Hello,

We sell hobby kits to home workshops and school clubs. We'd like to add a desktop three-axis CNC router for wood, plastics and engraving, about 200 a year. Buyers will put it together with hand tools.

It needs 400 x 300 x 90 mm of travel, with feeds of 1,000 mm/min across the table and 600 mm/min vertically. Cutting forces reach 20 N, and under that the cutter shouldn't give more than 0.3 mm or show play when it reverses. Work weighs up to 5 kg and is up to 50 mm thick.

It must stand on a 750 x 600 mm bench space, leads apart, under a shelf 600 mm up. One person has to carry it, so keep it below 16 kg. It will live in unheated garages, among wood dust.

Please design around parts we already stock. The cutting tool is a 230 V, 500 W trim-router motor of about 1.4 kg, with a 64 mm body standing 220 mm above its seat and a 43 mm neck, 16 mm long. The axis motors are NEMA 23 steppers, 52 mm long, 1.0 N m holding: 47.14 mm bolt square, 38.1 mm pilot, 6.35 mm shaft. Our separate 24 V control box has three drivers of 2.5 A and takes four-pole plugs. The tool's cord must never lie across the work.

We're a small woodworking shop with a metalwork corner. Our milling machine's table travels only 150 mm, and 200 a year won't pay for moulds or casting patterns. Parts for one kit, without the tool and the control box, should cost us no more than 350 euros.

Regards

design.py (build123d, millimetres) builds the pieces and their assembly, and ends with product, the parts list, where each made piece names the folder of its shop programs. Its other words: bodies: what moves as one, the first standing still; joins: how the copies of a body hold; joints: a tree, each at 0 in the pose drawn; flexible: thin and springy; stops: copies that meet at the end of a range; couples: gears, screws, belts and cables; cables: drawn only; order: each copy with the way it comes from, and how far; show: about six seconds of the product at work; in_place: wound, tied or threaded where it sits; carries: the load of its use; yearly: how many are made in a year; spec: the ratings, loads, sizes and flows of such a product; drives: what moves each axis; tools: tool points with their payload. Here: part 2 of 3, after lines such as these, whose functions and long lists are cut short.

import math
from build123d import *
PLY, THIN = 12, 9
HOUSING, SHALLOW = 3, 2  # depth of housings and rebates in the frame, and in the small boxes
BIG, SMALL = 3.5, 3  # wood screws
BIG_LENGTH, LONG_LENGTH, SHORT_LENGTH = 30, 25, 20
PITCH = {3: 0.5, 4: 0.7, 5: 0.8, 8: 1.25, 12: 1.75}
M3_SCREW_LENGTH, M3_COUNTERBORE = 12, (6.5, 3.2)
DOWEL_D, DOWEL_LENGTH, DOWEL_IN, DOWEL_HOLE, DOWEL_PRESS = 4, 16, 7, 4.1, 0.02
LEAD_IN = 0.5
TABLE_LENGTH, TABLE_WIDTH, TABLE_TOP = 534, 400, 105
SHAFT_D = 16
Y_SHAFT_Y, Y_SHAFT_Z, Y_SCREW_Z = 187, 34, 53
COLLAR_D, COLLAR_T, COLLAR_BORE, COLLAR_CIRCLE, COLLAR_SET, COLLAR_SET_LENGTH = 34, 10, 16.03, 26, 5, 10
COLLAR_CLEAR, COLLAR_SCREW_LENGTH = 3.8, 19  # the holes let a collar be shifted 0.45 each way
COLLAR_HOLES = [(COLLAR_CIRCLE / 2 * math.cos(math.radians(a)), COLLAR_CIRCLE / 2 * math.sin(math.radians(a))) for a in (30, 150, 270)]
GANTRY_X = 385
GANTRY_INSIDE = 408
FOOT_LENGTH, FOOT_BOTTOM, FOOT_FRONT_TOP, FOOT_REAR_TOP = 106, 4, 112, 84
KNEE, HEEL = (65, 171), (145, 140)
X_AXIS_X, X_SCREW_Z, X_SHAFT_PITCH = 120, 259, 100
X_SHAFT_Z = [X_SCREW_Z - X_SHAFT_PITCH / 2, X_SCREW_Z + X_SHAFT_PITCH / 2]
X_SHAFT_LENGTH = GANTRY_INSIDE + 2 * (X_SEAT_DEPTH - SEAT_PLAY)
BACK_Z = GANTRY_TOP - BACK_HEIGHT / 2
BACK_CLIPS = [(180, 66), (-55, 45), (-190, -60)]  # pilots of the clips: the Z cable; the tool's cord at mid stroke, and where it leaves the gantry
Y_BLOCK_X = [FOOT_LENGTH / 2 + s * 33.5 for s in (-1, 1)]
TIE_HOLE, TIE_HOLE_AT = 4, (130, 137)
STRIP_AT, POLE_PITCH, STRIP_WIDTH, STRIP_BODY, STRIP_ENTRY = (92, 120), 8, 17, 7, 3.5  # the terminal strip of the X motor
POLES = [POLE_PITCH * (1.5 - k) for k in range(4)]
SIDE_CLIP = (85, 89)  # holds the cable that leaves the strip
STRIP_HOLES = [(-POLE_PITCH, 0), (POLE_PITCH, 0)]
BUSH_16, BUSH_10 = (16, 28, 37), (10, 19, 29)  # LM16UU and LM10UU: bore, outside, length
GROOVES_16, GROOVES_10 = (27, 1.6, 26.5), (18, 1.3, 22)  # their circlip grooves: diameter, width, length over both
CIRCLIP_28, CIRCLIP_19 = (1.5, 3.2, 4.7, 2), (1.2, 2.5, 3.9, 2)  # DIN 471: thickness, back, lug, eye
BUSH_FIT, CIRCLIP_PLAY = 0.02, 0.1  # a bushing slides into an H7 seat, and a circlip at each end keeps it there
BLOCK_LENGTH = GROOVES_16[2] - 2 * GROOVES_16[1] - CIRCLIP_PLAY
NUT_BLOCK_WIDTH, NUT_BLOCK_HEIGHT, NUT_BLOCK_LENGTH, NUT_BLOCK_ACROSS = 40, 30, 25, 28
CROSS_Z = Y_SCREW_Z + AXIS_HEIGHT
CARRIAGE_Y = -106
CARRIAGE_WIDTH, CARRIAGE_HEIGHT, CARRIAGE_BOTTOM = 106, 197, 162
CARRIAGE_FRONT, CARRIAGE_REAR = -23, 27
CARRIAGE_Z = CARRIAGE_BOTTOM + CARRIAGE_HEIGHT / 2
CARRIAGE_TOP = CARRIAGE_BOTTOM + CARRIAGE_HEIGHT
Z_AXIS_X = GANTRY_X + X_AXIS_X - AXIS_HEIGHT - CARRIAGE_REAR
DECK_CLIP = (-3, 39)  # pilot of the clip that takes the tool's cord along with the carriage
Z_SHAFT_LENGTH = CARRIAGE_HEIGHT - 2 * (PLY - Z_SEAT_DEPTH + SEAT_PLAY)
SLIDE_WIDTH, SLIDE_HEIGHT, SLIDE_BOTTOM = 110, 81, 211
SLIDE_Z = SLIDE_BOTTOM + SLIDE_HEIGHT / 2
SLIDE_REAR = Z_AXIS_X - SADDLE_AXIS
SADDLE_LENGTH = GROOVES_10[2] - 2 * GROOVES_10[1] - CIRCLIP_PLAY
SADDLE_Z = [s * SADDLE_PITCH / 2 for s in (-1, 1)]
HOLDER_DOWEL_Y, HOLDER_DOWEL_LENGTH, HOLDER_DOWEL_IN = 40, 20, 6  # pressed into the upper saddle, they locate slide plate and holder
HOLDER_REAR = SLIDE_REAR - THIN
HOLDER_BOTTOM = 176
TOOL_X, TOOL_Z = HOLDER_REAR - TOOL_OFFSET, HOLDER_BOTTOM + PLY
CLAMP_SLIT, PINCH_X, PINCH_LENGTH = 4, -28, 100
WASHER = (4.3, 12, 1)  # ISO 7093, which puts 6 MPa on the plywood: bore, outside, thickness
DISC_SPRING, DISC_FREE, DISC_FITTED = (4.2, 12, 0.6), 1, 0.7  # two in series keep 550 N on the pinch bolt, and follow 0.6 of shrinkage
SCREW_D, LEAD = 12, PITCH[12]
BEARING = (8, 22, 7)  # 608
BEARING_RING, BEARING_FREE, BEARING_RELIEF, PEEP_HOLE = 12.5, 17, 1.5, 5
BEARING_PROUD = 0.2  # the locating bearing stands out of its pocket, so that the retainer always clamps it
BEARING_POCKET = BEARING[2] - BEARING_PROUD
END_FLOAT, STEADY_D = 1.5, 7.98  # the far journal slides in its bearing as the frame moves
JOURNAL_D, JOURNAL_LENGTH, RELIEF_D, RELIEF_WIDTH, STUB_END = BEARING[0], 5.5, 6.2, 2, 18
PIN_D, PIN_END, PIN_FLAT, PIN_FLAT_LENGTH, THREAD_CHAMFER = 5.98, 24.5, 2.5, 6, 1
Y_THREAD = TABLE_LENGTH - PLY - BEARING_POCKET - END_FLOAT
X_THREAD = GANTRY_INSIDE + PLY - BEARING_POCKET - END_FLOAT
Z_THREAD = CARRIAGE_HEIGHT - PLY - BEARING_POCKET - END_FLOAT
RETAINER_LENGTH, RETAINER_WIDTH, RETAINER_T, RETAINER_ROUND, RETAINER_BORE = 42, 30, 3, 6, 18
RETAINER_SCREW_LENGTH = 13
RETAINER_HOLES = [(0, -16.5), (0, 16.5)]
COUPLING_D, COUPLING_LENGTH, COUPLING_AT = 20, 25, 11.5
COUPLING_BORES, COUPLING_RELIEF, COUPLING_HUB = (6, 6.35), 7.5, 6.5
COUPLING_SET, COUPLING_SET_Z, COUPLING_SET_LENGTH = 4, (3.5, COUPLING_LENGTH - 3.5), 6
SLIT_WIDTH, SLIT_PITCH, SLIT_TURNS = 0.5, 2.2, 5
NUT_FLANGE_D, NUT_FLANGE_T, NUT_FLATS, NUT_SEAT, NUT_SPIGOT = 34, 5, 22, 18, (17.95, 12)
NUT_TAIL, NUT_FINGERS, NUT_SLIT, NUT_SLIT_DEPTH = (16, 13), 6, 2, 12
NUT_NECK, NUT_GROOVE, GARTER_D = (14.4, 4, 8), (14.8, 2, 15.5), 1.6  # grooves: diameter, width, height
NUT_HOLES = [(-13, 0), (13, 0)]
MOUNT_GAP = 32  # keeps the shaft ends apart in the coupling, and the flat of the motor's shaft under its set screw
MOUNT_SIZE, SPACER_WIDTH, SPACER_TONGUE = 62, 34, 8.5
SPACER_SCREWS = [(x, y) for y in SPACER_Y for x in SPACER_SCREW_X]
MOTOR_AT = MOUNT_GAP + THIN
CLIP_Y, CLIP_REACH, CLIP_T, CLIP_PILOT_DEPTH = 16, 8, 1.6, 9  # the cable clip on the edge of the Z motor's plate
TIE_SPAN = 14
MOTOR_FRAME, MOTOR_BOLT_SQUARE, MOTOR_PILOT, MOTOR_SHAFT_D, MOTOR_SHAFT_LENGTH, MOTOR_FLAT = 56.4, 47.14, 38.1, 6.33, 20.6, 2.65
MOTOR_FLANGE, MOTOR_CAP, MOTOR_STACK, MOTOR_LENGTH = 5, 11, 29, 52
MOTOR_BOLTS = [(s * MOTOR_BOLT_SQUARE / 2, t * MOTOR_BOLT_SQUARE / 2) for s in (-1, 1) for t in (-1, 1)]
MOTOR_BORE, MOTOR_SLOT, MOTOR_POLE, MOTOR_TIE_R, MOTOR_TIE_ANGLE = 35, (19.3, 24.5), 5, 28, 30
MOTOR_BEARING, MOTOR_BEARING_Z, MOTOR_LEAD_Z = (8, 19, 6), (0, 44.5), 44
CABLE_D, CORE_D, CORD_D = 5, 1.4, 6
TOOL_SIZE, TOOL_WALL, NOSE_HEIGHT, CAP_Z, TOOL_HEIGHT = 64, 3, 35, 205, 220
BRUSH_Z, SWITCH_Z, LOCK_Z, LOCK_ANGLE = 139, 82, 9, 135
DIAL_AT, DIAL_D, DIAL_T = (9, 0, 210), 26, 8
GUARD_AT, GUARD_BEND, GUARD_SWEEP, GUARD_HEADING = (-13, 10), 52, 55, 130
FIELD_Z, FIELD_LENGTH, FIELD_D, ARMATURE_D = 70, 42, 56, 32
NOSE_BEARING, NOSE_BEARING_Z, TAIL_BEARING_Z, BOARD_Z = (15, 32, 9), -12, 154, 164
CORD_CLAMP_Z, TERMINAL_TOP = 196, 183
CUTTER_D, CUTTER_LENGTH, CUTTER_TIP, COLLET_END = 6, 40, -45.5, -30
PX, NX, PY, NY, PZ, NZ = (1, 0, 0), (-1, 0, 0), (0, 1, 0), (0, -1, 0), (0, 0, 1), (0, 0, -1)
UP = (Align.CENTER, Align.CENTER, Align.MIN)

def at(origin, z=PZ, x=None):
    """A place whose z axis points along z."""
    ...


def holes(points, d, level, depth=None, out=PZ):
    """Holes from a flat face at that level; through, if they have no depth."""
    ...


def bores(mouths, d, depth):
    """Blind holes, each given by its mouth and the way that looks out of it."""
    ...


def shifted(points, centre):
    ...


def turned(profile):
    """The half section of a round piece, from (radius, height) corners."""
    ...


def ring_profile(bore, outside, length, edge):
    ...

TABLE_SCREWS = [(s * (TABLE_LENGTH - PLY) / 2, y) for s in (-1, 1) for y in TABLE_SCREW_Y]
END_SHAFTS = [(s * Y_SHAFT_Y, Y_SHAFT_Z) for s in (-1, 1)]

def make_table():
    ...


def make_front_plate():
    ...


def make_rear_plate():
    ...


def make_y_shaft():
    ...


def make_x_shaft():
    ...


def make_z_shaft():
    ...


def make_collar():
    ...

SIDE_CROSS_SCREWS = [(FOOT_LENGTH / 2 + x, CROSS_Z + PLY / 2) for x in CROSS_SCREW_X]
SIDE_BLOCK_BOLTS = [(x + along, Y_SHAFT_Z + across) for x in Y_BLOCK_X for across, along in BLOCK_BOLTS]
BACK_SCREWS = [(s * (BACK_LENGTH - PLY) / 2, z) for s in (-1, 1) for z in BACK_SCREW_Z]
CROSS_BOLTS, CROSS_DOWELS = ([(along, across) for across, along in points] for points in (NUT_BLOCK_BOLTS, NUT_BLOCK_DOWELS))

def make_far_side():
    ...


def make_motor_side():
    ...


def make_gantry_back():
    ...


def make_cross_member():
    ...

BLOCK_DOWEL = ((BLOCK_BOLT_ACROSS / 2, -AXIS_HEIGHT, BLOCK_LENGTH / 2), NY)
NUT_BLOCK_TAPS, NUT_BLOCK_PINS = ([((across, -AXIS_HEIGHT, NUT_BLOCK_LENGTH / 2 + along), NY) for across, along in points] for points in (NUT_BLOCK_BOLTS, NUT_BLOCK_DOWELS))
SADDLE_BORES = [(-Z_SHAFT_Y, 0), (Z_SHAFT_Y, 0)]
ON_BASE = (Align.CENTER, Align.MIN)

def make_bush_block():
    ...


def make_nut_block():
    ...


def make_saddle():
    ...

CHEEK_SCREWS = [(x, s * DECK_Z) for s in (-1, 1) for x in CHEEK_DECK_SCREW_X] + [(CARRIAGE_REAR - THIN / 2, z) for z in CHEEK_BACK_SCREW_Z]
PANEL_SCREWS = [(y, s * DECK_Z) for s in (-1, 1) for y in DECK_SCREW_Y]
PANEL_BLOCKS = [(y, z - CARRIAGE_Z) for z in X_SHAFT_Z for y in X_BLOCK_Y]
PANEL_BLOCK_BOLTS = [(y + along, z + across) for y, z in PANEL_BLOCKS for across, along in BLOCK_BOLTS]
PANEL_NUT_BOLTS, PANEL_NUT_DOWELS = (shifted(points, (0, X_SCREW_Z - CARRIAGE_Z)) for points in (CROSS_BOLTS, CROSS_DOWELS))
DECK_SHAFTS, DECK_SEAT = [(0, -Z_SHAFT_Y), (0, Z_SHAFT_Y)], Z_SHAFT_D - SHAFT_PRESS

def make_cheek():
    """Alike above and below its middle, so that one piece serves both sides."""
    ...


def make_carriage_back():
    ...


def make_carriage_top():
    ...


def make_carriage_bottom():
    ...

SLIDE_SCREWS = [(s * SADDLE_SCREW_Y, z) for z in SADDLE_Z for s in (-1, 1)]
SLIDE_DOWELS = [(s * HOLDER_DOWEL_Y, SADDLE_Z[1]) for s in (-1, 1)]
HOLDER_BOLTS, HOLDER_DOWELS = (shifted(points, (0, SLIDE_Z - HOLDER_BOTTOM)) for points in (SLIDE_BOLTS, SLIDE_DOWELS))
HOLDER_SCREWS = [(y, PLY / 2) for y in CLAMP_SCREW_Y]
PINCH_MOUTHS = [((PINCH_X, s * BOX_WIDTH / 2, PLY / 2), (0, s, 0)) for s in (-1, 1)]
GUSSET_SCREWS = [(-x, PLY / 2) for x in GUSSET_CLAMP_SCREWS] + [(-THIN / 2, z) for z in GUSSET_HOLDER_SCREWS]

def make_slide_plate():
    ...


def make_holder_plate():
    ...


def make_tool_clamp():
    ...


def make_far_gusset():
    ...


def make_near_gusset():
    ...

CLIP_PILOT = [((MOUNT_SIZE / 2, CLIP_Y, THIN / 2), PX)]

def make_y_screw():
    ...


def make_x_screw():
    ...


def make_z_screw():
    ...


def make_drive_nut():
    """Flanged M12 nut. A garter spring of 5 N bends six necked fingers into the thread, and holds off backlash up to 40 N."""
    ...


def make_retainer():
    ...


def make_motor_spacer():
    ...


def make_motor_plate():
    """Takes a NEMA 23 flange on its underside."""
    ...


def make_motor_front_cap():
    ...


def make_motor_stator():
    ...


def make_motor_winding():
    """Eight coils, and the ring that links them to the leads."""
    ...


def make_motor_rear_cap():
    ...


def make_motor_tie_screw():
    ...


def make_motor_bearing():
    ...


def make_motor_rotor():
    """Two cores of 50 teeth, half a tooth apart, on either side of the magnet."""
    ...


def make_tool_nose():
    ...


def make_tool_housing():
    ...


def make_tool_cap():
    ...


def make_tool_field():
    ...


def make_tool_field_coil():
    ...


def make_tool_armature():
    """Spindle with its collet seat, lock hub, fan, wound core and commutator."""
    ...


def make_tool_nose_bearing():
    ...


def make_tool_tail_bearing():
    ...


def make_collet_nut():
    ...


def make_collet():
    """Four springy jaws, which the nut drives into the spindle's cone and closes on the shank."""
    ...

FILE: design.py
def make_tool_brush():
    """Carbon brush, spring and slotted cap as one."""
    r = TOOL_SIZE / 2
    with BuildPart() as brush:
        with Locations((0, 0, 11.1)):
            Box(6, 9, 12, align=UP)
        with Locations((0, 0, 23)):
            Cylinder(2.5, r - 26, align=UP)
        with Locations((0, 0, r - 3)):
            Cylinder(7.5, 7.5, align=UP)
        fillet(brush.edges().sort_by(Axis.Z)[-1], 1)
        with Locations((0, 0, r + 4.5)):
            Box(12, 1.6, 3, mode=Mode.SUBTRACT)
    return brush.part


def make_tool_switch():
    with BuildPart() as slider:
        with BuildSketch():
            SlotOverall(38, 15, rotation=90)
        extrude(amount=3.5)
        fillet(slider.edges().group_by(Axis.Z)[-1], 1.5)
        with BuildSketch(Plane.XY.offset(3.5)):
            SlotOverall(26, 7, rotation=90)
        extrude(amount=-1, mode=Mode.SUBTRACT)
        with BuildSketch():
            Rectangle(6, 12)
        extrude(amount=-4.5)
    return slider.part


def make_tool_dial():
    with BuildPart() as dial:
        with BuildSketch():
            Circle(DIAL_D / 2)
            with PolarLocations(DIAL_D / 2, 24):
                Circle(0.8, mode=Mode.SUBTRACT)
        extrude(amount=DIAL_T / 2, both=True)
        Cylinder(3, 6, align=UP)
    return dial.part


def make_tool_speed_board():
    """Triac speed control: the board with its potentiometer, triac, capacitor and mains terminal."""
    with BuildPart() as board:
        Box(48, 50, 1.6, align=(Align.CENTER, Align.MIN, Align.MIN))
        for x, y, size in ((DIAL_AT[0], DIAL_AT[2] - BOARD_Z, (12, 12, 3)), (12, 14, (10, 15, 4.5)), (0, 28, (13, 8, 6)), (GUARD_AT[0], TERMINAL_TOP - BOARD_Z - 5, (12, 10, 23))):
            with Locations((x, y, 0)):
                Box(*size, align=(Align.CENTER, Align.CENTER, Align.MAX))
    return board.part


def make_tool_cord_clamp():
    """A bar that two screws draw onto the cord, on a boss of the housing; x points away from the tool's axis."""
    wall = TOOL_SIZE / 2 - TOOL_WALL - math.hypot(*GUARD_AT)
    with BuildPart() as clamp:
        with Locations((-6, 0, 0)):
            Box(wall + 6, 16, 8, align=(Align.MIN, Align.CENTER, Align.MIN))
        with Locations((-math.hypot(*GUARD_AT), 0, 0)):
            Cylinder(TOOL_SIZE / 2 - TOOL_WALL, 8, align=UP, mode=Mode.INTERSECT)
        holes([(0, 0)], CORD_D, 8)
        with Locations(*[at((-6, y, 4), NX) for y in (-5.5, 5.5)]):
            Cylinder(2.2, 1.8, align=UP)
    return clamp.part


def make_tool_lock_button():
    with BuildPart() as button:
        revolve(turned([(0, 11), (2, 11), (2, 27), (3, 27), (3, 41), (5.5, 41), (5.5, 46), (4.5, 47), (0, 47)]), Axis.Z)
    return button.part


def guard_place(angle):
    """A point on the cord guard's centre line, with its z along the cord."""
    return Pos(GUARD_BEND, 0, 0) * Rot(0, angle, 0) * Pos(-GUARD_BEND, 0, 0)


def make_cord_guard():
    with BuildPart() as guard:
        for k in range(6):
            with BuildSketch(Plane(guard_place(GUARD_SWEEP * k / 5))):
                Circle(7.5 - 0.55 * k)
        loft()
        with BuildSketch():
            Circle(5.5)
        extrude(amount=-TOOL_WALL - 2)
        with BuildSketch():
            Circle(CORD_D / 2 + 0.5)
        revolve(axis=Axis((GUARD_BEND, 0, 0), PY), revolution_arc=GUARD_SWEEP + 2, mode=Mode.SUBTRACT)
        with BuildSketch():
            Circle(CORD_D / 2 + 0.5)
        extrude(amount=-TOOL_WALL - 2, mode=Mode.SUBTRACT)
    return guard.part


def make_cutter():
    """Two straight flutes; the relief behind their edges is left out."""
    r = CUTTER_D / 2
    with BuildPart() as cutter:
        Cylinder(r, CUTTER_LENGTH, align=UP)
        chamfer(cutter.edges().sort_by(Axis.Z)[-1], LEAD_IN)
        with BuildSketch():
            with PolarLocations(0, 2):
                Polygon((0.8, 0), (r + 1, 0), (r + 1, r + 1), (-1.2, r + 1), (-1.2, 2), align=None)
        extrude(amount=15, mode=Mode.SUBTRACT)
    return cutter.part


# ================================================================ Bought: standard parts
def cross_recess(d, level):
    with Locations((0, 0, level)):
        for turn in (0, 90):
            Box(d, d / 5, d * 0.8, rotation=(0, 0, turn), mode=Mode.SUBTRACT)


def hex_socket(flats, level, depth):
    with BuildSketch(Plane.XY.offset(level)) as socket:
        RegularPolygon(flats / 2, 6, major_radius=False)
    extrude(socket.sketch, -depth, mode=Mode.SUBTRACT)


def shank(d, length):
    return [(0, -length), (0.38 * d, -length), (d / 2, 0.12 * d - length)]


def wood_screw(d, length):
    with BuildPart() as screw:
        revolve(turned([(0, -length), (0.1, -length), (d / 2, 1.2 * d - length), (d / 2, -d / 2), (d, 0), (0, 0)]), Axis.Z)
        cross_recess(d, 0)
    return screw.part


def pan_screw(length):
    with BuildPart() as screw:
        revolve(turned([(0, -length), (0.3, -length), (1.45, 2.3 - length), (1.45, 0), (2.75, 0), (2.75, 1.3), (1.8, 2.4), (0, 2.4)]), Axis.Z)
        cross_recess(2.9, 2.4)
    return screw.part


def cap_screw(d, length):
    head, key = {3: (5.5, 2.5), 4: (7, 3)}[d]
    with BuildPart() as screw:
        revolve(turned([*shank(d, length), (d / 2, 0), (head / 2, 0), (head / 2, 0.9 * d), (0.45 * head, d), (0, d)]), Axis.Z)
        hex_socket(key, d, 0.55 * d)
    return screw.part


def button_screw(length):
    """M4 with a flanged head, which needs no washer on plywood."""
    with BuildPart() as screw:
        with BuildSketch(Plane.XZ):
            with BuildLine():
                edge = Polyline((1.55, 2.2), (0, 2.2), *shank(4, length), (2, 0), (4.7, 0), (4.7, 0.6), (3.7, 0.8))
                RadiusArc(edge @ 1, edge @ 0, -4.5)
            make_face()
        revolve(axis=Axis.Z)
        hex_socket(2.5, 2.2, 1.3)
    return screw.part


def set_screw(d, length):
    with BuildPart() as screw:
        revolve(turned([*shank(d, length), (d / 2, 0), (0, 0)]), Axis.Z)
        hex_socket(d / 2, 0, 0.39 * length)
    return screw.part


def hex_nut(d, flats, height):
    with BuildPart() as nut:
        with BuildSketch():
            RegularPolygon(flats / 2, 6, major_radius=False)
        extrude(amount=height)
        revolve(turned([(d / 2, 0), (flats / 2, 0), (0.58 * flats, 0.06 * flats), (0.58 * flats, height - 0.06 * flats), (flats / 2, height), (d / 2, height)]), Axis.Z, mode=Mode.INTERSECT)
    return nut.part


def make_flange_nut():
    body = hex_nut(4, 7, 4.6)
    with BuildPart() as nut:
        add(body)
        revolve(turned([(2, 0), (5, 0), (5, 0.7), (2, 1.8)]), Axis.Z)
    return nut.part


def lock_nut(d, flats, height, total):
    """With its nylon insert above the hexagon."""
    body = hex_nut(d, flats, height)
    with BuildPart() as nut:
        add(body)
        revolve(turned([(d / 2, height), (0.47 * flats, height), (0.47 * flats, total - 0.07 * flats), (0.4 * flats, total), (d / 2, total)]), Axis.Z)
    return nut.part


def make_disc_spring():
    """As fitted; its inner edge stands on z = 0."""
    (bore, outside, thick), rise = DISC_SPRING, DISC_FITTED - DISC_SPRING[2]
    with BuildPart() as spring:
        revolve(turned([(bore / 2, 0), (outside / 2, rise), (outside / 2, DISC_FITTED), (bore / 2, thick)]), Axis.Z)
    return spring.part


def make_coupling():
    """A helical cut frees the beam between the two hubs."""
    (screw, motor), relief, r = (d / 2 for d in COUPLING_BORES), COUPLING_RELIEF / 2, COUPLING_D / 2
    start, end = COUPLING_HUB, COUPLING_LENGTH - COUPLING_HUB
    with BuildPart() as turn:
        with BuildLine():
            helix = Helix(SLIT_PITCH, SLIT_PITCH, r)
        with BuildSketch(Plane.XZ):
            with Locations((screw, 0)):
                Rectangle(r, SLIT_WIDTH, align=(Align.MIN, Align.CENTER))
        sweep(path=helix, is_frenet=True)
    with BuildPart() as coupling:
        revolve(turned([(screw + LEAD_IN, 0), (r - LEAD_IN, 0), (r, LEAD_IN), (r, COUPLING_LENGTH - LEAD_IN), (r - LEAD_IN, COUPLING_LENGTH), (motor + LEAD_IN, COUPLING_LENGTH),
                        (motor, COUPLING_LENGTH - LEAD_IN), (motor, end), (relief, end), (relief, start), (screw, start), (screw, LEAD_IN)]), Axis.Z)
        for k in range(SLIT_TURNS):
            with Locations(Pos(0, 0, COUPLING_LENGTH / 2 + SLIT_PITCH * (k - SLIT_TURNS / 2)) * Rot(0, 0, 90)):
                add(turn.part, mode=Mode.SUBTRACT)
        bores([((r, 0, z), PX) for z in COUPLING_SET_Z], COUPLING_SET, r)  # tapped M4
    return coupling.part


def plain_ring(bore, outside, length):
    with BuildPart() as ring:
        Cylinder(outside / 2, length, align=UP)
        Hole(bore / 2)
    return ring.part


def make_bearing_outer():
    """Outer ring, balls and shields of a 608 as one."""
    with BuildPart() as ring:
        revolve(turned(ring_profile(BEARING_RING + 0.6, *BEARING[1:], 0.3)), Axis.Z)
    return ring.part


def dowel_pin(length):
    with BuildPart() as pin:
        Cylinder(DOWEL_D / 2, length, align=UP)
        chamfer(pin.edges().filter_by(GeomType.CIRCLE), 0.4)
    return pin.part


def ball_bushing(sizes, grooves):
    (bore, outside, length), (root, width, span) = sizes, grooves
    with BuildPart() as bushing:
        revolve(turned(shifted(ring_profile(bore + 0.04, outside, length, 0.4), (0, -length / 2))), Axis.Z)
        for z in (-span / 2, span / 2 - width):
            revolve(turned([(root / 2, z), (outside / 2, z), (outside / 2, z + width), (root / 2, z + width)]), Axis.Z, mode=Mode.SUBTRACT)
    return bushing.part


def circlip(root, thick, back, lug, eye):
    """As it sits in its groove, about its middle plane; the lugs look toward +y."""
    with BuildPart() as ring:
        with BuildSketch():
            with Locations((0, -back / 4)):
                Circle(root / 2 + 0.75 * back)
            RectangleRounded(3 * lug, root / 2 + lug - 0.5, 1, align=ON_BASE)
            Circle(root / 2, mode=Mode.SUBTRACT)
            Rectangle(lug, root, align=ON_BASE, mode=Mode.SUBTRACT)
            with Locations(*[(s * lug, (root + lug) / 2 - 1) for s in (-1, 1)]):
                Circle(eye / 2, mode=Mode.SUBTRACT)
        extrude(amount=thick / 2, both=True)
    return ring.part


def make_garter_spring():
    """A closed coil, stretched from its free bore of 13 into the groove; drawn as a plain ring."""
    with BuildPart() as spring:
        Torus((NUT_GROOVE[0] + GARTER_D) / 2, GARTER_D / 2)
    return spring.part


def make_motor_plug():
    """Four-pole plug of 5.08 pitch with screw terminals; the leads enter along -z."""
    with BuildPart() as plug:
        Box(20.3, 15, 10, align=(Align.CENTER, Align.CENTER, Align.MAX))
        with Locations((0, -2, -10)):
            Box(20.3, 7, 8, align=(Align.CENTER, Align.CENTER, Align.MAX))
        with Locations((0, 2, -10)):  # the latch, which also keys it
            Box(9, 1.5, 7, align=(Align.CENTER, Align.CENTER, Align.MAX))
        with Locations((0, -2, 0), (0, -2, -18)):
            with GridLocations(5.08, 0, 4, 1):
                Box(3, 3.5, 6, mode=Mode.SUBTRACT)
        bores([((5.08 * (k - 1.5), 7.5, -5), PY) for k in range(4)], 3.6, 3)
    return plug.part


def make_terminal_strip():
    """Four poles of 8 pitch along x, each with two screws in their sleeves; the cores enter along y."""
    sleeves = [(x, y) for x in POLES for y in (-4, 4)]
    with BuildPart() as strip:
        with BuildSketch():
            with Locations(*[(x, 0) for x in POLES]):
                RectangleRounded(POLE_PITCH - 1.5, STRIP_WIDTH, 0.8)
            Rectangle(3 * POLE_PITCH, 6)
        extrude(amount=STRIP_BODY)
        with Locations(*[(x, y, STRIP_BODY) for x, y in sleeves]):
            Cylinder(2.6, 4.5, align=UP)
        holes(sleeves, 3.8, STRIP_BODY + 4.5, 3)
        bores([((x, s * STRIP_WIDTH / 2, STRIP_ENTRY), (0, s, 0)) for x in POLES for s in (-1, 1)], 3, 3)
        holes(STRIP_HOLES, 3.2, STRIP_BODY)
    return strip.part


def make_mains_plug():
    """Europlug, CEE 7/16: two 4 pins, 19 apart; the cord enters along -z."""
    with BuildPart() as plug:
        for z, width, thick in ((0, 11, 10), (-14, 14, 12), (-24, 35, 13.7), (-42, 35, 13.7)):
            with BuildSketch(Plane.XY.offset(z)):
                RectangleRounded(width, thick, 4.5)
        loft(ruled=True)
        with Locations((-9.5, 0, -42), (9.5, 0, -42)):
            Cylinder(2, 19, align=(Align.CENTER, Align.CENTER, Align.MAX))
    return plug.part


def make_cable_tie():
    """Drawn shut round the side's edge and two cables; its origin is where it leaves the hole on the outer face."""
    with BuildPart() as tie:
        with BuildSketch():
            with Locations((1, PLY)):
                with Locations((-1, 1)):
                    RectangleRounded(TIE_SPAN + 2, PLY + CABLE_D + 2.4, 1.2, align=(Align.MIN, Align.MAX))
                Rectangle(TIE_SPAN, PLY + CABLE_D + 0.4, align=(Align.MIN, Align.MAX), mode=Mode.SUBTRACT)
        extrude(amount=1.25, both=True)
        with Locations((TIE_SPAN / 2, -CABLE_D - 1.4, 0)):
            Box(5, 3.5, 4.5, align=(Align.CENTER, Align.MAX, Align.CENTER))
    return tie.part


def cable_clip(d):
    """P-clip; its foot lies on z = 0 round the screw, and the cable runs along y."""
    r = d / 2
    with BuildPart() as clip:
        with BuildSketch(Plane.XZ):
            with Locations((CLIP_REACH, r + 1)):
                Circle(r + 1)
            with Locations((-4, 0)):
                Rectangle(CLIP_REACH + 4, CLIP_T, align=(Align.MIN, Align.MIN))
            with Locations((CLIP_REACH, r + 1)):
                Circle(r, mode=Mode.SUBTRACT)
        extrude(amount=4, both=True)
        holes([(0, 0)], 3.2, CLIP_T)
    return clip.part


# ================================================================ Where everything stands
INSIDE_Y = GANTRY_INSIDE / 2
FOOT_X = GANTRY_X + FOOT_LENGTH / 2
X_SCREW_X = GANTRY_X + X_AXIS_X
TABLE = at((TABLE_LENGTH / 2, 0, TABLE_TOP), NZ)
FRONT, REAR = at((0, 0, 0), PX), at((TABLE_LENGTH - PLY, 0, 0), PX)
COLLARS = [at((x, y, Y_SHAFT_Z), out, side) for x, out, side in ((0, NX, NY), (TABLE_LENGTH, PX, PY)) for y, _ in END_SHAFTS]
MOTOR_SIDE, FAR_SIDE = at((GANTRY_X, -INSIDE_Y, 0), NY), at((GANTRY_X, INSIDE_Y + PLY, 0), NY)
BACK = at((GANTRY_X + HEEL[0] + PLY - HOUSING, 0, BACK_Z), NX, NY)
CROSS = at((FOOT_X, 0, CROSS_Z))
PANEL = at((Z_AXIS_X + CARRIAGE_REAR, CARRIAGE_Y, CARRIAGE_Z), NX, NY)
CHEEKS = [at((Z_AXIS_X, CARRIAGE_Y + s * CARRIAGE_WIDTH / 2, CARRIAGE_Z), (0, -s, 0)) for s in (-1, 1)]
SLIDE = at((SLIDE_REAR, CARRIAGE_Y, SLIDE_Z), NX, NY)
HOLDER = at((HOLDER_REAR, CARRIAGE_Y, HOLDER_BOTTOM), NX, NY)
CLAMP = at((TOOL_X, CARRIAGE_Y, HOLDER_BOTTOM))
NEAR_GUSSET = at((HOLDER_REAR, CARRIAGE_Y - CARRIAGE_WIDTH / 2, HOLDER_BOTTOM), PY, NX)
FAR_GUSSET = at((HOLDER_REAR, CARRIAGE_Y + CARRIAGE_WIDTH / 2, HOLDER_BOTTOM), NY)
TOOL = at((TOOL_X, CARRIAGE_Y, TOOL_Z))
GUARD = TOOL * Pos(*GUARD_AT, TOOL_HEIGHT) * Rot(0, 0, GUARD_HEADING)
DRIVES = [at((TABLE_LENGTH, 0, Y_SCREW_Z), PX), at((X_SCREW_X, -INSIDE_Y - PLY, X_SCREW_Z), NY), at((Z_AXIS_X, CARRIAGE_Y, CARRIAGE_TOP))]  # Y, X, Z; the Y drive stands behind the rear plate
SHOULDERS = [drive * Pos(0, 0, -BEARING_POCKET) for drive in DRIVES]
RETAINERS = [drive * Pos(0, 0, BEARING_PROUD) for drive in DRIVES]
STEADIES = [shoulder * Pos(0, 0, -thread - END_FLOAT - BEARING[2]) for shoulder, thread in zip(SHOULDERS, (Y_THREAD, X_THREAD, Z_THREAD))]
MOTORS = [drive * Pos(0, 0, MOTOR_AT) for drive in DRIVES]
MOUNTS = [motor * Rot(180, 0, 0) for motor in MOTORS]
COUPLINGS = [drive * Pos(0, 0, COUPLING_AT) for drive in DRIVES]
BLOCKS = [at((GANTRY_X + x, s * Y_SHAFT_Y, Y_SHAFT_Z), (-s, 0, 0), NZ) * Pos(0, 0, -BLOCK_LENGTH / 2) for s in (-1, 1) for x in Y_BLOCK_X]
BLOCKS += [at((X_SCREW_X, CARRIAGE_Y - y, CARRIAGE_Z + z), NY, NZ) * Pos(0, 0, -BLOCK_LENGTH / 2) for y, z in PANEL_BLOCKS]
NUT_BLOCKS = [place * Pos(0, 0, -NUT_BLOCK_LENGTH / 2) for place in (at((FOOT_X, 0, Y_SCREW_Z), NX, PY), at((X_SCREW_X, CARRIAGE_Y, X_SCREW_Z), PY, PZ))]
SADDLES = [at((Z_AXIS_X, CARRIAGE_Y, SLIDE_Z + z), out, side) * Pos(0, 0, -SADDLE_LENGTH / 2) for z, out, side in zip(SADDLE_Z, (PZ, NZ), (NY, PY))]
NUTS = [*[block * Pos(0, 0, NUT_BLOCK_LENGTH) for block in NUT_BLOCKS], SADDLES[1] * Pos(0, 0, SADDLE_LENGTH)]
BUSHINGS_16 = [block * Pos(0, 0, BLOCK_LENGTH / 2) for block in BLOCKS]
BUSHINGS_10 = [saddle * Pos(x, y, SADDLE_LENGTH / 2) for saddle in SADDLES for x, y in SADDLE_BORES]
PINCH = [CLAMP * at(*mouth) for mouth in PINCH_MOUTHS]
PINCH_NUT = PINCH[1] * Pos(0, 0, WASHER[2] + 2 * DISC_FITTED)
CLIPS = [MOUNTS[2] * at(*CLIP_PILOT[0], PY), BACK * at((*BACK_CLIPS[0], 0), NZ, PY), MOTOR_SIDE * at((*SIDE_CLIP, PLY), PZ, PY)]
CORD_CLIPS = [at((Z_AXIS_X + DECK_CLIP[0], CARRIAGE_Y + DECK_CLIP[1], CARRIAGE_TOP), PZ, PY), BACK * at((*BACK_CLIPS[1], 0), NZ, NX), BACK * at((*BACK_CLIPS[2], 0), NZ, NY)]
STRIP = MOTOR_SIDE * Pos(*STRIP_AT, PLY)
TIE = at((GANTRY_X + TIE_HOLE_AT[0], -INSIDE_Y - PLY, TIE_HOLE_AT[1]))


def on_top(place, points, level):
    return [place * Pos(x, y, level) for x, y in points]


def beneath(place, points):
    return [place * at((x, y, 0), NZ) for x, y in points]


def raised(places, by):
    return [place * Pos(0, 0, by) for place in places]


def at_both_ends(places, length, thick):
    """Circlips on either side of a housing of that length."""
    return [place * Pos(0, 0, s * (length + CIRCLIP_PLAY + thick) / 2) for place in places for s in (-1, 1)]


FRAME_SCREWS = [*beneath(TABLE, TABLE_SCREWS), *on_top(MOTOR_SIDE, SIDE_CROSS_SCREWS, PLY), *beneath(FAR_SIDE, SIDE_CROSS_SCREWS), *beneath(BACK, BACK_SCREWS)]
FOOT_BOLTS = [*on_top(MOTOR_SIDE, SIDE_BLOCK_BOLTS, PLY), *beneath(FAR_SIDE, SIDE_BLOCK_BOLTS), *on_top(CROSS, CROSS_BOLTS, PLY)]
PANEL_BOLTS = on_top(PANEL, PANEL_BLOCK_BOLTS + PANEL_NUT_BOLTS, THIN)
BOX_SCREWS = [*beneath(PANEL, PANEL_SCREWS), *[p for cheek in CHEEKS for p in beneath(cheek, CHEEK_SCREWS)],
              *beneath(NEAR_GUSSET, [(-x, z) for x, z in GUSSET_SCREWS]), *beneath(FAR_GUSSET, GUSSET_SCREWS)]
MOTOR_NUT_SEATS = [p for mount in MOUNTS for p in on_top(mount, MOTOR_BOLTS, THIN)]

PLUGS = [at((556, 70, 7.5), PY, NX), at((556, -60, 7.5), NY), at((543, -238, 50))]
MAINS_PLUG = at((-90, 256, 6.85), (0.9, -0.44, 0), (0.44, 0.9, 0))

if __name__ == "__main__":
    y_shaft, x_shaft, z_shaft, collar = make_y_shaft(), make_x_shaft(), make_z_shaft(), make_collar()
    bush_block, nut_block, saddle, cheek = make_bush_block(), make_nut_block(), make_saddle(), make_cheek()
    drive_nut, coupling, retainer, spacer, motor_plate = make_drive_nut(), make_coupling(), make_retainer(), make_motor_spacer(), make_motor_plate()
    front_cap, stator, winding, rear_cap = make_motor_front_cap(), make_motor_stator(), make_motor_winding(), make_motor_rear_cap()
    rotor, motor_bearing, tie_screw, field_coil, brush = make_motor_rotor(), make_motor_bearing(), make_motor_tie_screw(), make_tool_field_coil(), make_tool_brush()
    outer_ring, inner_ring = make_bearing_outer(), plain_ring(BEARING[0], BEARING_RING, BEARING[2])
    bush_16, bush_10, garter, dowel, plug = ball_bushing(BUSH_16, GROOVES_16), ball_bushing(BUSH_10, GROOVES_10), make_garter_spring(), dowel_pin(DOWEL_LENGTH), make_motor_plug()
    circlip_28, circlip_19, washer, disc_spring = circlip(GROOVES_16[0], *CIRCLIP_28), circlip(GROOVES_10[0], *CIRCLIP_19), plain_ring(*WASHER), make_disc_spring()
    big_screw, long_screw, short_screw, pan = wood_screw(BIG, BIG_LENGTH), wood_screw(SMALL, LONG_LENGTH), wood_screw(SMALL, SHORT_LENGTH), pan_screw(9.5)
    button_16, button_20, button_25, cap_m4, cap_m3 = button_screw(16), button_screw(20), button_screw(25), cap_screw(4, 20), cap_screw(3, M3_SCREW_LENGTH)
    set_m4, set_m5 = set_screw(COUPLING_SET, COUPLING_SET_LENGTH), set_screw(COLLAR_SET, COLLAR_SET_LENGTH)
    flange_nut, lock_m8, clip, long_pan, long_dowel = make_flange_nut(), lock_nut(8, 13, 6.8, 9.2), cable_clip(CABLE_D), pan_screw(16), dowel_pin(HOLDER_DOWEL_LENGTH)
    collar_screw, retainer_screw, cord_clip = pan_screw(COLLAR_SCREW_LENGTH), pan_screw(RETAINER_SCREW_LENGTH), cable_clip(CORD_D)
    assembly = Compound(children=[
        TABLE * make_table(),  # Table-1
        FRONT * make_front_plate(),  # Front plate-1
        REAR * make_rear_plate(),  # Rear plate-1
        *[at((-COLLAR_T, y, z), PX) * y_shaft for y, z in END_SHAFTS],  # Y shaft
        *[place * collar for place in COLLARS],  # Collar
        MOTOR_SIDE * make_motor_side(),  # Motor side-1
        FAR_SIDE * make_far_side(),  # Far side-1
        BACK * make_gantry_back(),  # Gantry back-1
        CROSS * make_cross_member(),  # Cross member-1
        *[at((X_SCREW_X, -X_SHAFT_LENGTH / 2, z), PY) * x_shaft for z in X_SHAFT_Z],  # X shaft
        *[place * bush_block for place in BLOCKS],  # Bush block
        *[place * bush_16 for place in BUSHINGS_16],  # Bushing 16
        *[place * circlip_28 for place in at_both_ends(BUSHINGS_16, BLOCK_LENGTH, CIRCLIP_28[0])],  # Circlip 28
        *[place * nut_block for place in NUT_BLOCKS],  # Nut block
        PANEL * make_carriage_back(),  # Carriage back-1
        *[place * cheek for place in CHEEKS],  # Cheek
        at((Z_AXIS_X, CARRIAGE_Y, CARRIAGE_TOP - PLY)) * make_carriage_top(),  # Carriage top-1
        at((Z_AXIS_X, CARRIAGE_Y, CARRIAGE_BOTTOM)) * make_carriage_bottom(),  # Carriage bottom-1
        *[at((Z_AXIS_X, CARRIAGE_Y + y, CARRIAGE_Z - Z_SHAFT_LENGTH / 2)) * z_shaft for _, y in DECK_SHAFTS],  # Z shaft
        SLIDE * make_slide_plate(),  # Slide plate-1
        *[place * saddle for place in SADDLES],  # Saddle
        *[place * bush_10 for place in BUSHINGS_10],  # Bushing 10
        *[place * circlip_19 for place in at_both_ends(BUSHINGS_10, SADDLE_LENGTH, CIRCLIP_19[0])],  # Circlip 19
        HOLDER * make_holder_plate(),  # Holder plate-1
        CLAMP * make_tool_clamp(),  # Tool clamp-1
        NEAR_GUSSET * make_near_gusset(),  # Near gusset-1
        FAR_GUSSET * make_far_gusset(),  # Far gusset-1
        SHOULDERS[0] * make_y_screw(),  # Y screw-1
        SHOULDERS[1] * make_x_screw(),  # X screw-1
        SHOULDERS[2] * make_z_screw(),  # Z screw-1
        *[place * drive_nut for place in NUTS],  # Drive nut
        *[place * garter for place in raised(NUTS, NUT_GROOVE[2])],  # Garter spring
        *[place * outer_ring for place in SHOULDERS + STEADIES],  # Bearing outer ring
        *[place * inner_ring for place in SHOULDERS + STEADIES],  # Bearing inner ring
        *[place * retainer for place in RETAINERS],  # Retainer
        *[place * lock_m8 for place in RETAINERS],  # Lock nut
        *[place * coupling for place in COUPLINGS],  # Coupling
        *[drive * at((0, s * MOUNT_SIZE / 2, MOUNT_GAP / 2), (0, -s, 0)) * spacer for drive in DRIVES for s in (-1, 1)],  # Motor spacer
        *[place * motor_plate for place in MOUNTS],  # Motor plate
        *[place * front_cap for place in MOTORS],  # Motor front cap
        *[place * stator for place in raised(MOTORS, MOTOR_CAP)],  # Motor stator
        *[place * winding for place in raised(MOTORS, MOTOR_CAP)],  # Motor winding
        *[place * rear_cap for place in raised(MOTORS, MOTOR_CAP + MOTOR_STACK)],  # Motor rear cap
        *[place * rotor for place in MOTORS],  # Motor rotor
        *[motor * Pos(0, 0, z) * motor_bearing for motor in MOTORS for z in MOTOR_BEARING_Z],  # Motor bearing
        *[motor * Rot(0, 0, MOTOR_TIE_ANGLE + 90 * k) * Pos(MOTOR_TIE_R, 0, MOTOR_LENGTH - 2.5) * tie_screw for motor in MOTORS for k in range(4)],  # Motor tie screw
        TOOL * make_tool_nose(),  # Tool nose-1
        TOOL * make_tool_housing(),  # Tool housing-1
        TOOL * Pos(0, 0, CAP_Z) * make_tool_cap(),  # Tool cap-1
        TOOL * Pos(0, 0, FIELD_Z) * make_tool_field(),  # Tool field-1
        *[TOOL * Pos(0, 0, FIELD_Z) * Rot(0, 0, turn) * field_coil for turn in (0, 180)],  # Tool field coil
        TOOL * make_tool_armature(),  # Tool armature-1
        TOOL * Pos(0, 0, NOSE_BEARING_Z) * make_tool_nose_bearing(),  # Tool nose bearing-1
        TOOL * Pos(0, 0, TAIL_BEARING_Z) * make_tool_tail_bearing(),  # Tool tail bearing-1
        TOOL * Pos(0, 0, COLLET_END) * make_collet_nut(),  # Collet nut-1
        TOOL * Pos(0, 0, COLLET_END) * make_collet(),  # Collet-1
        *[TOOL * at((0, 0, BRUSH_Z), out) * brush for out in (NY, PY)],  # Tool brush
        TOOL * at((-TOOL_SIZE / 2 - 1.5, 0, SWITCH_Z), NX) * make_tool_switch(),  # Tool switch-1
        TOOL * at(DIAL_AT, NY) * make_tool_dial(),  # Tool dial-1
        TOOL * at((0, -9, BOARD_Z), NY) * make_tool_speed_board(),  # Tool speed board-1
        TOOL * at((*GUARD_AT, CORD_CLAMP_Z), PZ, (*GUARD_AT, 0)) * make_tool_cord_clamp(),  # Tool cord clamp-1
        TOOL * Rot(0, 0, LOCK_ANGLE) * at((0, 0, LOCK_Z), PX) * make_tool_lock_button(),  # Tool lock button-1
        GUARD * make_cord_guard(),  # Cord guard-1
        TOOL * Pos(0, 0, CUTTER_TIP) * make_cutter(),  # Cutter-1
        *[place * big_screw for place in FRAME_SCREWS],  # Frame screw
        *[place * short_screw for place in BOX_SCREWS],  # Box screw
        *[place * collar_screw for c in COLLARS for place in on_top(c, COLLAR_HOLES, COLLAR_T)],  # Collar screw
        *[place * short_screw for mount in MOUNTS for place in beneath(mount, SPACER_SCREWS)],  # Mount screw
        *[place * long_screw for drive in raised(DRIVES, -PLY) for place in beneath(drive, SPACER_SCREWS)],  # Spacer screw
        *[place * long_screw for place in beneath(HOLDER, HOLDER_SCREWS)],  # Clamp screw
        *[place * retainer_screw for r in RETAINERS for place in on_top(r, RETAINER_HOLES, RETAINER_T)],  # Retainer screw
        *[place * button_20 for place in FOOT_BOLTS],  # Foot bolt
        *[place * button_16 for place in PANEL_BOLTS],  # Carriage bolt

        *[place * button_25 for place in on_top(HOLDER, HOLDER_BOLTS, THIN)],  # Holder bolt
        *[place * cap_m3 for place in on_top(SLIDE, SLIDE_SCREWS, THIN - M3_COUNTERBORE[1])],  # Saddle screw
        *[place * cap_m3 for nut in NUTS for place in on_top(nut, NUT_HOLES, NUT_FLANGE_T)],  # Nut screw
        *[place * cap_m4 for motor in MOTORS for place in on_top(motor, MOTOR_BOLTS, MOTOR_FLANGE)],  # Motor bolt
        PINCH[0] * Pos(0, 0, WASHER[2]) * cap_screw(4, PINCH_LENGTH),  # Pinch bolt-1
        *[place * washer for place in PINCH],  # Washer
        *[place * disc_spring for place in (PINCH[1] * Pos(0, 0, WASHER[2]), PINCH_NUT * Rot(180, 0, 0))],  # Disc spring
        PINCH_NUT * hex_nut(4, 7, 3.2),  # Pinch nut-1
        *[place * flange_nut for place in MOTOR_NUT_SEATS],  # Nut
        *[c * at((flat + COUPLING_SET_LENGTH, 0, z), PX) * set_m4 for c in COUPLINGS for flat, z in zip((PIN_FLAT, MOTOR_FLAT), COUPLING_SET_Z)],  # Coupling set screw
        *[c * at((0, SHAFT_D / 2 + COLLAR_SET_LENGTH, COLLAR_T / 2), PY) * set_m5 for c in COLLARS],  # Collar set screw
        *[place * dowel for place in raised([block * at(*BLOCK_DOWEL) for block in BLOCKS], -DOWEL_IN)],  # Dowel
        *[place * dowel for place in raised([block * at(*pin) for block in NUT_BLOCKS for pin in NUT_BLOCK_PINS], -DOWEL_IN)],  # Dowel
        *[place * long_dowel for place in on_top(SLIDE, SLIDE_DOWELS, -HOLDER_DOWEL_IN)],  # Holder dowel
        *[place * clip for place in CLIPS],  # Cable clip
        *[place * cord_clip for place in CORD_CLIPS],  # Cord clip
        *[place * pan for place in raised(CLIPS + CORD_CLIPS, CLIP_T)],  # Clip screw
        STRIP * make_terminal_strip(),  # Terminal strip-1
        *[place * long_pan for place in on_top(STRIP, STRIP_HOLES, STRIP_BODY)],  # Strip screw
        TIE * make_cable_tie(),  # Cable tie-1
        *[place * plug for place in PLUGS],  # Motor plug
        MAINS_PLUG * make_mains_plug(),  # Mains plug-1
    ])


def copies(name, first, last=None):
    return [f"{name}-{k}" for k in range(first, (last or first) + 1)]


def of(k, name, count=1):
    """The copies that belong to drive k: 0 is Y, 1 is X, 2 is Z."""
    return copies(name, k * count + 1, (k + 1) * count)


def way(place, local=PZ):
    return [round(v, 4) for v in (place * Pos(local)).position - place.position]


def spot(place, local=(0, 0, 0)):
    return [round(v, 3) for v in (place * Pos(local)).position]


def put(names, side=None, travel=40):
    step = {"put": [names] if isinstance(names, str) else names}
    return step | ({"from": list(side), "travel": travel} if side else {})


def group(name, *steps):
    return {"group": name, "steps": list(steps)}


LEAD_SCREWS = ["Y screw-1", "X screw-1", "Z screw-1"]
# Switch, dial and shaft lock move within the bought tool; they are listed with its case
TOOL_CASE = ["Tool nose-1", "Tool housing-1", "Tool cap-1", "Tool field-1", *copies("Tool field coil", 1, 2), "Tool nose bearing-1", "Tool tail bearing-1",
             *copies("Tool brush", 1, 2), "Tool switch-1", "Tool dial-1", "Tool speed board-1", "Tool cord clamp-1", "Tool lock button-1", "Cord guard-1"]


def motor_case(k):
    return [*of(k, "Motor front cap"), *of(k, "Motor stator"), *of(k, "Motor winding"), *of(k, "Motor rear cap"), *of(k, "Motor bearing", 2), *of(k, "Motor tie screw", 4)]


def drive_fixed(k):
    return [*motor_case(k), *of(k, "Nut", 4), *of(k, "Motor bolt", 4), *of(k, "Motor plate"), *of(k, "Mount screw", 4), *of(k, "Motor spacer", 2),
            *of(k, "Spacer screw", 4), *of(k, "Retainer"), *of(k, "Retainer screw", 2), *of(k, "Bearing outer ring"), *of(k + 3, "Bearing outer ring")]


def drive_turning(k):
    return [LEAD_SCREWS[k], *of(k, "Motor rotor"), *of(k, "Coupling"), *of(k, "Coupling set screw", 2), *of(k, "Lock nut"), *of(k, "Bearing inner ring"), *of(k + 3, "Bearing inner ring")]


def nut_set(k):
    return [*of(k, "Drive nut"), *of(k, "Garter spring"), *of(k, "Nut screw", 2)]


def block_set(first, last):
    return [*copies("Bush block", first, last), *copies("Bushing 16", first, last), *copies("Circlip 28", 2 * first - 1, 2 * last), *copies("Dowel", first, last)]


def nut_dowels(k):
    """They follow those of the bush blocks."""
    return copies("Dowel", len(BLOCKS) + 2 * k + 1, len(BLOCKS) + 2 * k + 2)


def bearing_step(k, side):
    return put([*of(k, "Bearing outer ring"), *of(k, "Bearing inner ring")], side, 20)


def bushing_steps(k, bushing, ring, place):
    rings = of(k, ring, 2)
    return [put(of(k, bushing), way(place)), put(rings[0], way(place, NZ), 12), put(rings[1], way(place), 12)]


def block_group(k):
    return group(f"block {k + 1}", put(of(k, "Bush block")), put(of(k, "Dowel"), way(BLOCKS[k], NY), 20), *bushing_steps(k, "Bushing 16", "Circlip 28", BLOCKS[k]))


def saddle_steps(k):
    return [put(of(k, "Saddle")), *[step for n in (2 * k, 2 * k + 1) for step in bushing_steps(n, "Bushing 10", "Circlip 19", SADDLES[k])]]


def nut_steps(k):
    out = way(NUTS[k])
    return [put(of(k, "Drive nut"), out), put(of(k, "Nut screw", 2), out), {"put": of(k, "Garter spring"), "in_place": "opened"}]


def seat_steps(k):
    out = way(DRIVES[k])
    return [bearing_step(k, out), put(of(k, "Motor spacer", 2), out, 10), put(of(k, "Spacer screw", 4), way(DRIVES[k], NZ))]


def motor_group(k):
    return group(f"motor {k + 1}", put(motor_case(k) + of(k, "Motor rotor")), put(of(k, "Coupling"), way(DRIVES[k], NZ), 25), put(of(k, "Coupling set screw", 2)[1], way(DRIVES[k], PX), 15))


def drive_steps(k):
    out, back, flat = way(DRIVES[k]), way(DRIVES[k], NZ), way(DRIVES[k], PX)
    return [put(of(k, "Lock nut"), out), put(of(k, "Retainer"), out), put(of(k, "Retainer screw", 2), out), put(of(k, "Motor plate"), out, 20), put(of(k, "Mount screw", 4), out),
            put(f"@motor {k + 1}", out), put(of(k, "Motor bolt", 4), out, 70), put(of(k, "Nut", 4), back, 8), put(of(k, "Coupling set screw", 2)[0], flat, 15)]


def collar_steps(first, side):
    return [put(copies("Collar", first, first + 1), side, 20), put(copies("Collar screw", 3 * first - 2, 3 * first + 3), side), put(copies("Collar set screw", first, first + 1), PZ, 15)]


def made(name, material, finish, **more):
    return {name: {"folder": name.lower().replace(" ", "_"), "material": material, "finish": finish, **more}}


def thread(d, male, start, end):
    return {"male": male, "d": d, "pitch": PITCH[d], "from": list(start), "to": list(end)}


def screw_threads(length):
    return [thread(SCREW_D, True, (0, 0, -length), (0, 0, 0)), thread(JOURNAL_D, True, (0, 0, JOURNAL_LENGTH + RELIEF_WIDTH), (0, 0, STUB_END))]


def unit(name, finish, material, grams):
    return {"bought": name, "finish": finish, "material": material, "grams": grams}


STEPPER = "NEMA 23 stepper motor 57 x 52, 1.8 deg, 2 A, 1.0 N m"
ROUTER = "trim router motor 230 V 500 W, 30000 rpm, 43 neck, double insulated, with switch and speed control"
ALUMINIUM = "aluminium 6061-T6"
BIRCH_PLATES = ["Front plate", "Rear plate", "Motor side", "Far side", "Gantry back", "Cross member", "Carriage back", "Cheek", "Carriage top", "Carriage bottom",
                "Slide plate", "Holder plate", "Tool clamp", "Near gusset", "Far gusset", "Motor spacer", "Motor plate"]
GANTRY_RANGE = [PLY - GANTRY_X, TABLE_LENGTH - PLY - FOOT_LENGTH - GANTRY_X]
CARRIAGE_RANGE = [s * (GANTRY_INSIDE - CARRIAGE_WIDTH) / 2 - CARRIAGE_Y for s in (-1, 1)]
SLIDE_RANGE = [CARRIAGE_BOTTOM + PLY - SLIDE_BOTTOM, CARRIAGE_TOP - PLY - SLIDE_BOTTOM - SLIDE_HEIGHT]
AXES = [("Y", "base", "gantry", PX, GANTRY_RANGE, 1000), ("X", "gantry", "carriage", PY, CARRIAGE_RANGE, 1000), ("Z", "carriage", "slide", PZ, SLIDE_RANGE, 600)]  # last: mm/min
THRUST, PEAK_THRUST = 210, 430  # 0.3 N m at feed and 0.6 N m at a crawl, less 0.04 for the sprung nut, through greased M12 x 1.75 at 22 %


def lead_of(k, body):
    """Where a motor's cable leaves its winding and its rear cap."""
    return [[body, spot(MOTORS[k], (r, 0, MOTOR_LEAD_Z)), way(MOTORS[k], PX)] for r in (23, 32)]


def end_at(place, body):
    return [[body, spot(place, (0, 0, z)), way(place, NZ)] for z in (8, 0)]


def through_clip(place, body, sense=1, d=CABLE_D, tail=4):
    return [[body, spot(place, (CLIP_REACH, sense * y, d / 2 + 1)), way(place, (0, sense, 0))] for y in (-tail, 4)]


def through_tie(x):
    return [["gantry", spot(TIE, (x, -CABLE_D / 2 - 0.2, z)), NZ] for z in (3, -3)]


def core(k, sense, *before):
    """One core of the X motor's cable, from the end of its sheath to pole k of the strip; sense 1 enters from above."""
    aside, rise, off = (7, 7 + 2 * k, STRIP_ENTRY) if sense > 0 else (-4.6, 4.6, STRIP_ENTRY + 2 - k)
    arch = [spot(STRIP, (POLES[k] + aside, sense * (STRIP_WIDTH / 2 + rise), off)), (-sense, 0, 0)]
    entry = [[spot(STRIP, (POLES[k], sense * (STRIP_WIDTH / 2 - depth), STRIP_ENTRY)), (0, 0, -sense)] for depth in (0, 3)]
    return run("gantry", *before, arch, *entry)


def run(body, *points):
    return [[body, list(point), list(heading)] for point, heading in points]


def on_guard(angle):
    return ["slide", spot(GUARD * guard_place(angle)), way(GUARD * guard_place(angle))]


product = {
    "name": "Plywood desktop CNC router 300 x 400",
    "yearly": 200,
    "pieces": {
        **made("Table", "plywood", "beech"),
        **{name: piece for plate in BIRCH_PLATES for name, piece in made(plate, "plywood", "maple").items()},
        **made("Y shaft", "hardened shaft steel", "steel"),
        **made("X shaft", "hardened shaft steel", "steel"),
        **made("Z shaft", "hardened shaft steel", "steel"),
        **made("Y screw", "steel C45", "steel", threads=screw_threads(Y_THREAD)),
        **made("X screw", "steel C45", "steel", threads=screw_threads(X_THREAD)),
        **made("Z screw", "steel C45", "steel", threads=screw_threads(Z_THREAD)),
        **made("Drive nut", "acetal (POM)", "black plastic", threads=[thread(SCREW_D, False, (0, 0, -NUT_SPIGOT[1]), (0, 0, NUT_FLANGE_T + NUT_TAIL[1]))]),
        **made("Collar", ALUMINIUM, "aluminium"),
        **made("Bush block", ALUMINIUM, "aluminium"),
        **made("Nut block", ALUMINIUM, "aluminium"),
        **made("Saddle", ALUMINIUM, "aluminium"),
        **made("Retainer", "stainless steel 304", "stainless steel"),
        "Motor front cap": unit(STEPPER, "aluminium", "aluminium A380", 55),
        "Motor stator": unit(STEPPER, "black paint", "electrical steel M400-50A", 305),
        "Motor winding": unit(STEPPER, "copper", "copper", 70),
        "Motor rear cap": unit(STEPPER, "aluminium", "aluminium A380", 40),
        "Motor rotor": unit(STEPPER, "steel", "steel C45", 195),
        "Motor bearing": unit(STEPPER, "steel", "bearing steel 100Cr6", 7),
        "Motor tie screw": unit(STEPPER, "zinc steel", "mild steel S235", 2.5),
        "Tool nose": unit(ROUTER, "aluminium", "aluminium A380", 160),
        "Tool housing": unit(ROUTER, "#1c2026 plastic", "PA6-GF30", 170),
        "Tool cap": unit(ROUTER, "#1c2026 plastic", "PA6-GF30", 20),
        "Tool field": unit(ROUTER, "blackened steel", "electrical steel M400-50A", 340),
        "Tool field coil": unit(ROUTER, "copper", "copper", 40),
        "Tool armature": unit(ROUTER, "steel", "steel C45", 480),
        "Tool nose bearing": unit(ROUTER, "steel", "bearing steel 100Cr6", 30),
        "Tool tail bearing": unit(ROUTER, "steel", "bearing steel 100Cr6", 12),
        "Collet nut": unit(ROUTER, "blackened steel", "steel C45", 12),
        "Collet": unit(ROUTER, "steel", "spring steel", 3) | {"flexible": True},
        "Tool brush": unit(ROUTER, "black plastic", "bakelite", 4),
        "Tool switch": unit(ROUTER, "#e0b820 plastic", "ABS", 3),
        "Tool dial": unit(ROUTER, "#e0b820 plastic", "ABS", 4),
        "Tool speed board": unit(ROUTER, "green plastic", "FR4", 18),
        "Tool cord clamp": unit(ROUTER, "black plastic", "PA6-GF30", 3),
        "Tool lock button": unit(ROUTER, "steel", "steel C45", 8),
        "Cord guard": unit(ROUTER, "black rubber", "rubber", 7),
        "Cutter": unit("carbide router cutter 6 x 40, two flutes", "steel", "tungsten carbide", 14),
        "Coupling": unit("helical beam coupling 20 x 25, bores 6 and 6.35, 1 N m, for 0.2 of offset", "aluminium", "aluminium 7075-T6", 16)
        | {"threads": [thread(COUPLING_SET, False, (COUPLING_D / 2, 0, z), (bore / 2, 0, z)) for z, bore in zip(COUPLING_SET_Z, COUPLING_BORES)]},
        "Bushing 16": unit("LM16UU linear ball bushing", "steel", "bearing steel 100Cr6", 69),
        "Bushing 10": unit("LM10UU linear ball bushing", "steel", "bearing steel 100Cr6", 30),
        "Circlip 28": unit("circlip 28 x 1.5, to DIN 471", "blackened steel", "spring steel", 2.9) | {"flexible": True},
        "Circlip 19": unit("circlip 19 x 1.2, to DIN 471", "blackened steel", "spring steel", 1.2) | {"flexible": True},
        "Washer": unit("large washer M4, 4.3 x 12 x 1, to ISO 7093", "zinc steel", "mild steel S235", 0.8),
        "Disc spring": unit(f"disc spring 12 x 4.2 x 0.6, free height {DISC_FREE}, 550 N at {DISC_FITTED}", "blackened steel", "spring steel", 0.5),
        "Garter spring": unit("garter spring, free bore 13, coil 1.6, wire 0.35", "stainless steel", "stainless spring steel 301", 0.4),
        "Motor plug": unit("pluggable terminal block, 4 poles, 5.08, 300 V 12 A", "#1f9a6a plastic", "PA6", 7),
        "Mains plug": unit("Europlug CEE 7/16, 250 V 2.5 A", "black plastic", "PVC", 20),
        "Cable tie": unit("cable tie 2.5 x 100", "black plastic", "PA6", 0.3) | {"flexible": True},
        "Cable clip": unit("nylon P-clip 5", "black plastic", "PA6", 0.5),
        "Cord clip": unit("nylon P-clip 6", "black plastic", "PA6", 0.6),
        "Terminal strip": unit("screw terminal strip, 4 poles, 8 pitch, 400 V 6 A", "white plastic", "PA6", 6),
        **{name: unit(f"flanged button head screw M4 x {length}, 10.9, to ISO 7380-2", "zinc steel", "bolt steel 23MnB4", 0.7 + 0.08 * length) | {"threads": [thread(4, True, (0, 0, 0), (0, 0, -length))]}
           for name, length in (("Carriage bolt", 16), ("Foot bolt", 20), ("Holder bolt", 25))},
        "Nut": unit("serrated flange nut M4, to DIN 6923", "zinc steel", "cold-heading steel C10C", 1.2) | {"threads": [thread(4, False, (0, 0, 0), (0, 0, 4.6))]},
        **{name: {"bought": "BEARING 608"} for name in ("Bearing outer ring", "Bearing inner ring")},
        "Dowel": {"bought": "ISO2338 4x16"},
        "Holder dowel": {"bought": "ISO2338 4x20"},
        "Frame screw": {"bought": "WOOD 3.5x30", "finish": "brass"},
        # Set screws, the pinch nut and screws in tapped aluminium go in with medium thread-locker, which is not listed
        **{name: {"bought": size, "finish": "zinc steel"} for name, size in {
            "Box screw": "WOOD 3x20", "Collar screw": "TAPPING 2.9x19",
            "Mount screw": "WOOD 3x20", "Spacer screw": "WOOD 3x25", "Clamp screw": "WOOD 3x25", "Retainer screw": "TAPPING 2.9x13", "Clip screw": "TAPPING 2.9x9.5",
            "Strip screw": "TAPPING 2.9x16", "Saddle screw": "ISO4762 M3x12", "Nut screw": "ISO4762 M3x12",
            "Motor bolt": "ISO4762 M4x20", "Pinch bolt": "ISO4762 M4x100", "Pinch nut": "ISO4032 M4", "Lock nut": "ISO7040 M8",
            "Coupling set screw": "ISO4026 M4x6", "Collar set screw": "ISO4026 M5x10"}.items()},
    },
    "bodies": {
        "base": ["Table-1", "Front plate-1", "Rear plate-1", *copies("Y shaft", 1, 2), *drive_fixed(0)],
        "gantry": ["Motor side-1", "Far side-1", "Gantry back-1", "Cross member-1", *copies("X shaft", 1, 2), *block_set(1, 4), "Nut block-1", *nut_dowels(0), *nut_set(0), *drive_fixed(1),
                   *copies("Frame screw", 9, 24), *copies("Foot bolt", 1, 20), "Terminal strip-1", *copies("Strip screw", 1, 2), "Cable tie-1",
                   *copies("Cable clip", 2, 3), *copies("Cord clip", 2, 3), *copies("Clip screw", 2, 3), *copies("Clip screw", 5, 6), "Motor plug-3"],
        "carriage": ["Carriage back-1", "Carriage top-1", "Carriage bottom-1", *copies("Cheek", 1, 2), *copies("Z shaft", 1, 2), *block_set(5, 8), "Nut block-2", *nut_dowels(1), *nut_set(1), *drive_fixed(2),
                     *copies("Box screw", 1, 20), *copies("Carriage bolt", 1, 20), "Cable clip-1", "Clip screw-1", "Cord clip-1", "Clip screw-4"],
        "slide": ["Slide plate-1", *copies("Saddle", 1, 2), *copies("Bushing 10", 1, 4), *copies("Circlip 19", 1, 8), *nut_set(2), *copies("Saddle screw", 1, 4), *copies("Holder dowel", 1, 2), "Holder plate-1", "Tool clamp-1",
                  "Near gusset-1", "Far gusset-1", *copies("Box screw", 21, 28), *copies("Clamp screw", 1, 2), *copies("Holder bolt", 1, 4),
                  "Pinch bolt-1", *copies("Washer", 1, 2), *copies("Disc spring", 1, 2), "Pinch nut-1", *TOOL_CASE],
        "spindle": ["Tool armature-1", "Collet nut-1", "Collet-1", "Cutter-1"],
        **{f"{axis[0]} screw": drive_turning(k) for k, axis in enumerate(AXES)},
    },
    "joins": [
        *[[ring, f"Bushing 16-{k + 1}", "snap"] for k in range(8) for ring in of(k, "Circlip 28", 2)],
        *[[ring, f"Bushing 10-{k + 1}", "snap"] for k in range(4) for ring in of(k, "Circlip 19", 2)],
        *[[f"Dowel-{k}", f"Bush block-{k}", "press"] for k in range(1, 9)],
        *[[pin, piece, "press"] for k, plate in enumerate(["Cross member-1", "Carriage back-1"]) for pin in nut_dowels(k) for piece in (f"Nut block-{k + 1}", plate)],
        *[[pin, piece, "press"] for pin in copies("Holder dowel", 1, 2) for piece in ("Saddle-2", "Slide plate-1")],
        *[[shaft, side, "press"] for shaft in copies("X shaft", 1, 2) for side in ("Motor side-1", "Far side-1")],
        *[["Z shaft-1", deck, "press"] for deck in ("Carriage bottom-1", "Carriage top-1")],
        *[[f"Bearing outer ring-{k}", plate, "press"] for k, plate in enumerate(["Rear plate-1", "Motor side-1", "Carriage top-1", "Front plate-1", "Far side-1", "Carriage bottom-1"], 1)],
        ["Tool nose-1", "Tool clamp-1", "clamp"], ["Cutter-1", "Collet-1", "clamp"], ["Cable tie-1", "Motor side-1", "tie"],
    ],
    "joints": [
        *[{"name": name, "type": "slide", "on": on, "moves": moves, "at": spot(NUTS[k]), "axis": along, "range": travel} for k, (name, on, moves, along, travel, _) in enumerate(AXES)],  # stop to stop; the controller uses 400, 300 and 90
        *[{"name": f"{name} screw", "type": "hinge", "on": on, "moves": f"{name} screw", "at": spot(SHOULDERS[k]), "axis": along} for k, (name, on, _, along, _, _) in enumerate(AXES)],
        {"name": "spindle", "type": "hinge", "on": "slide", "moves": "spindle", "at": spot(TOOL), "axis": NZ},
    ],
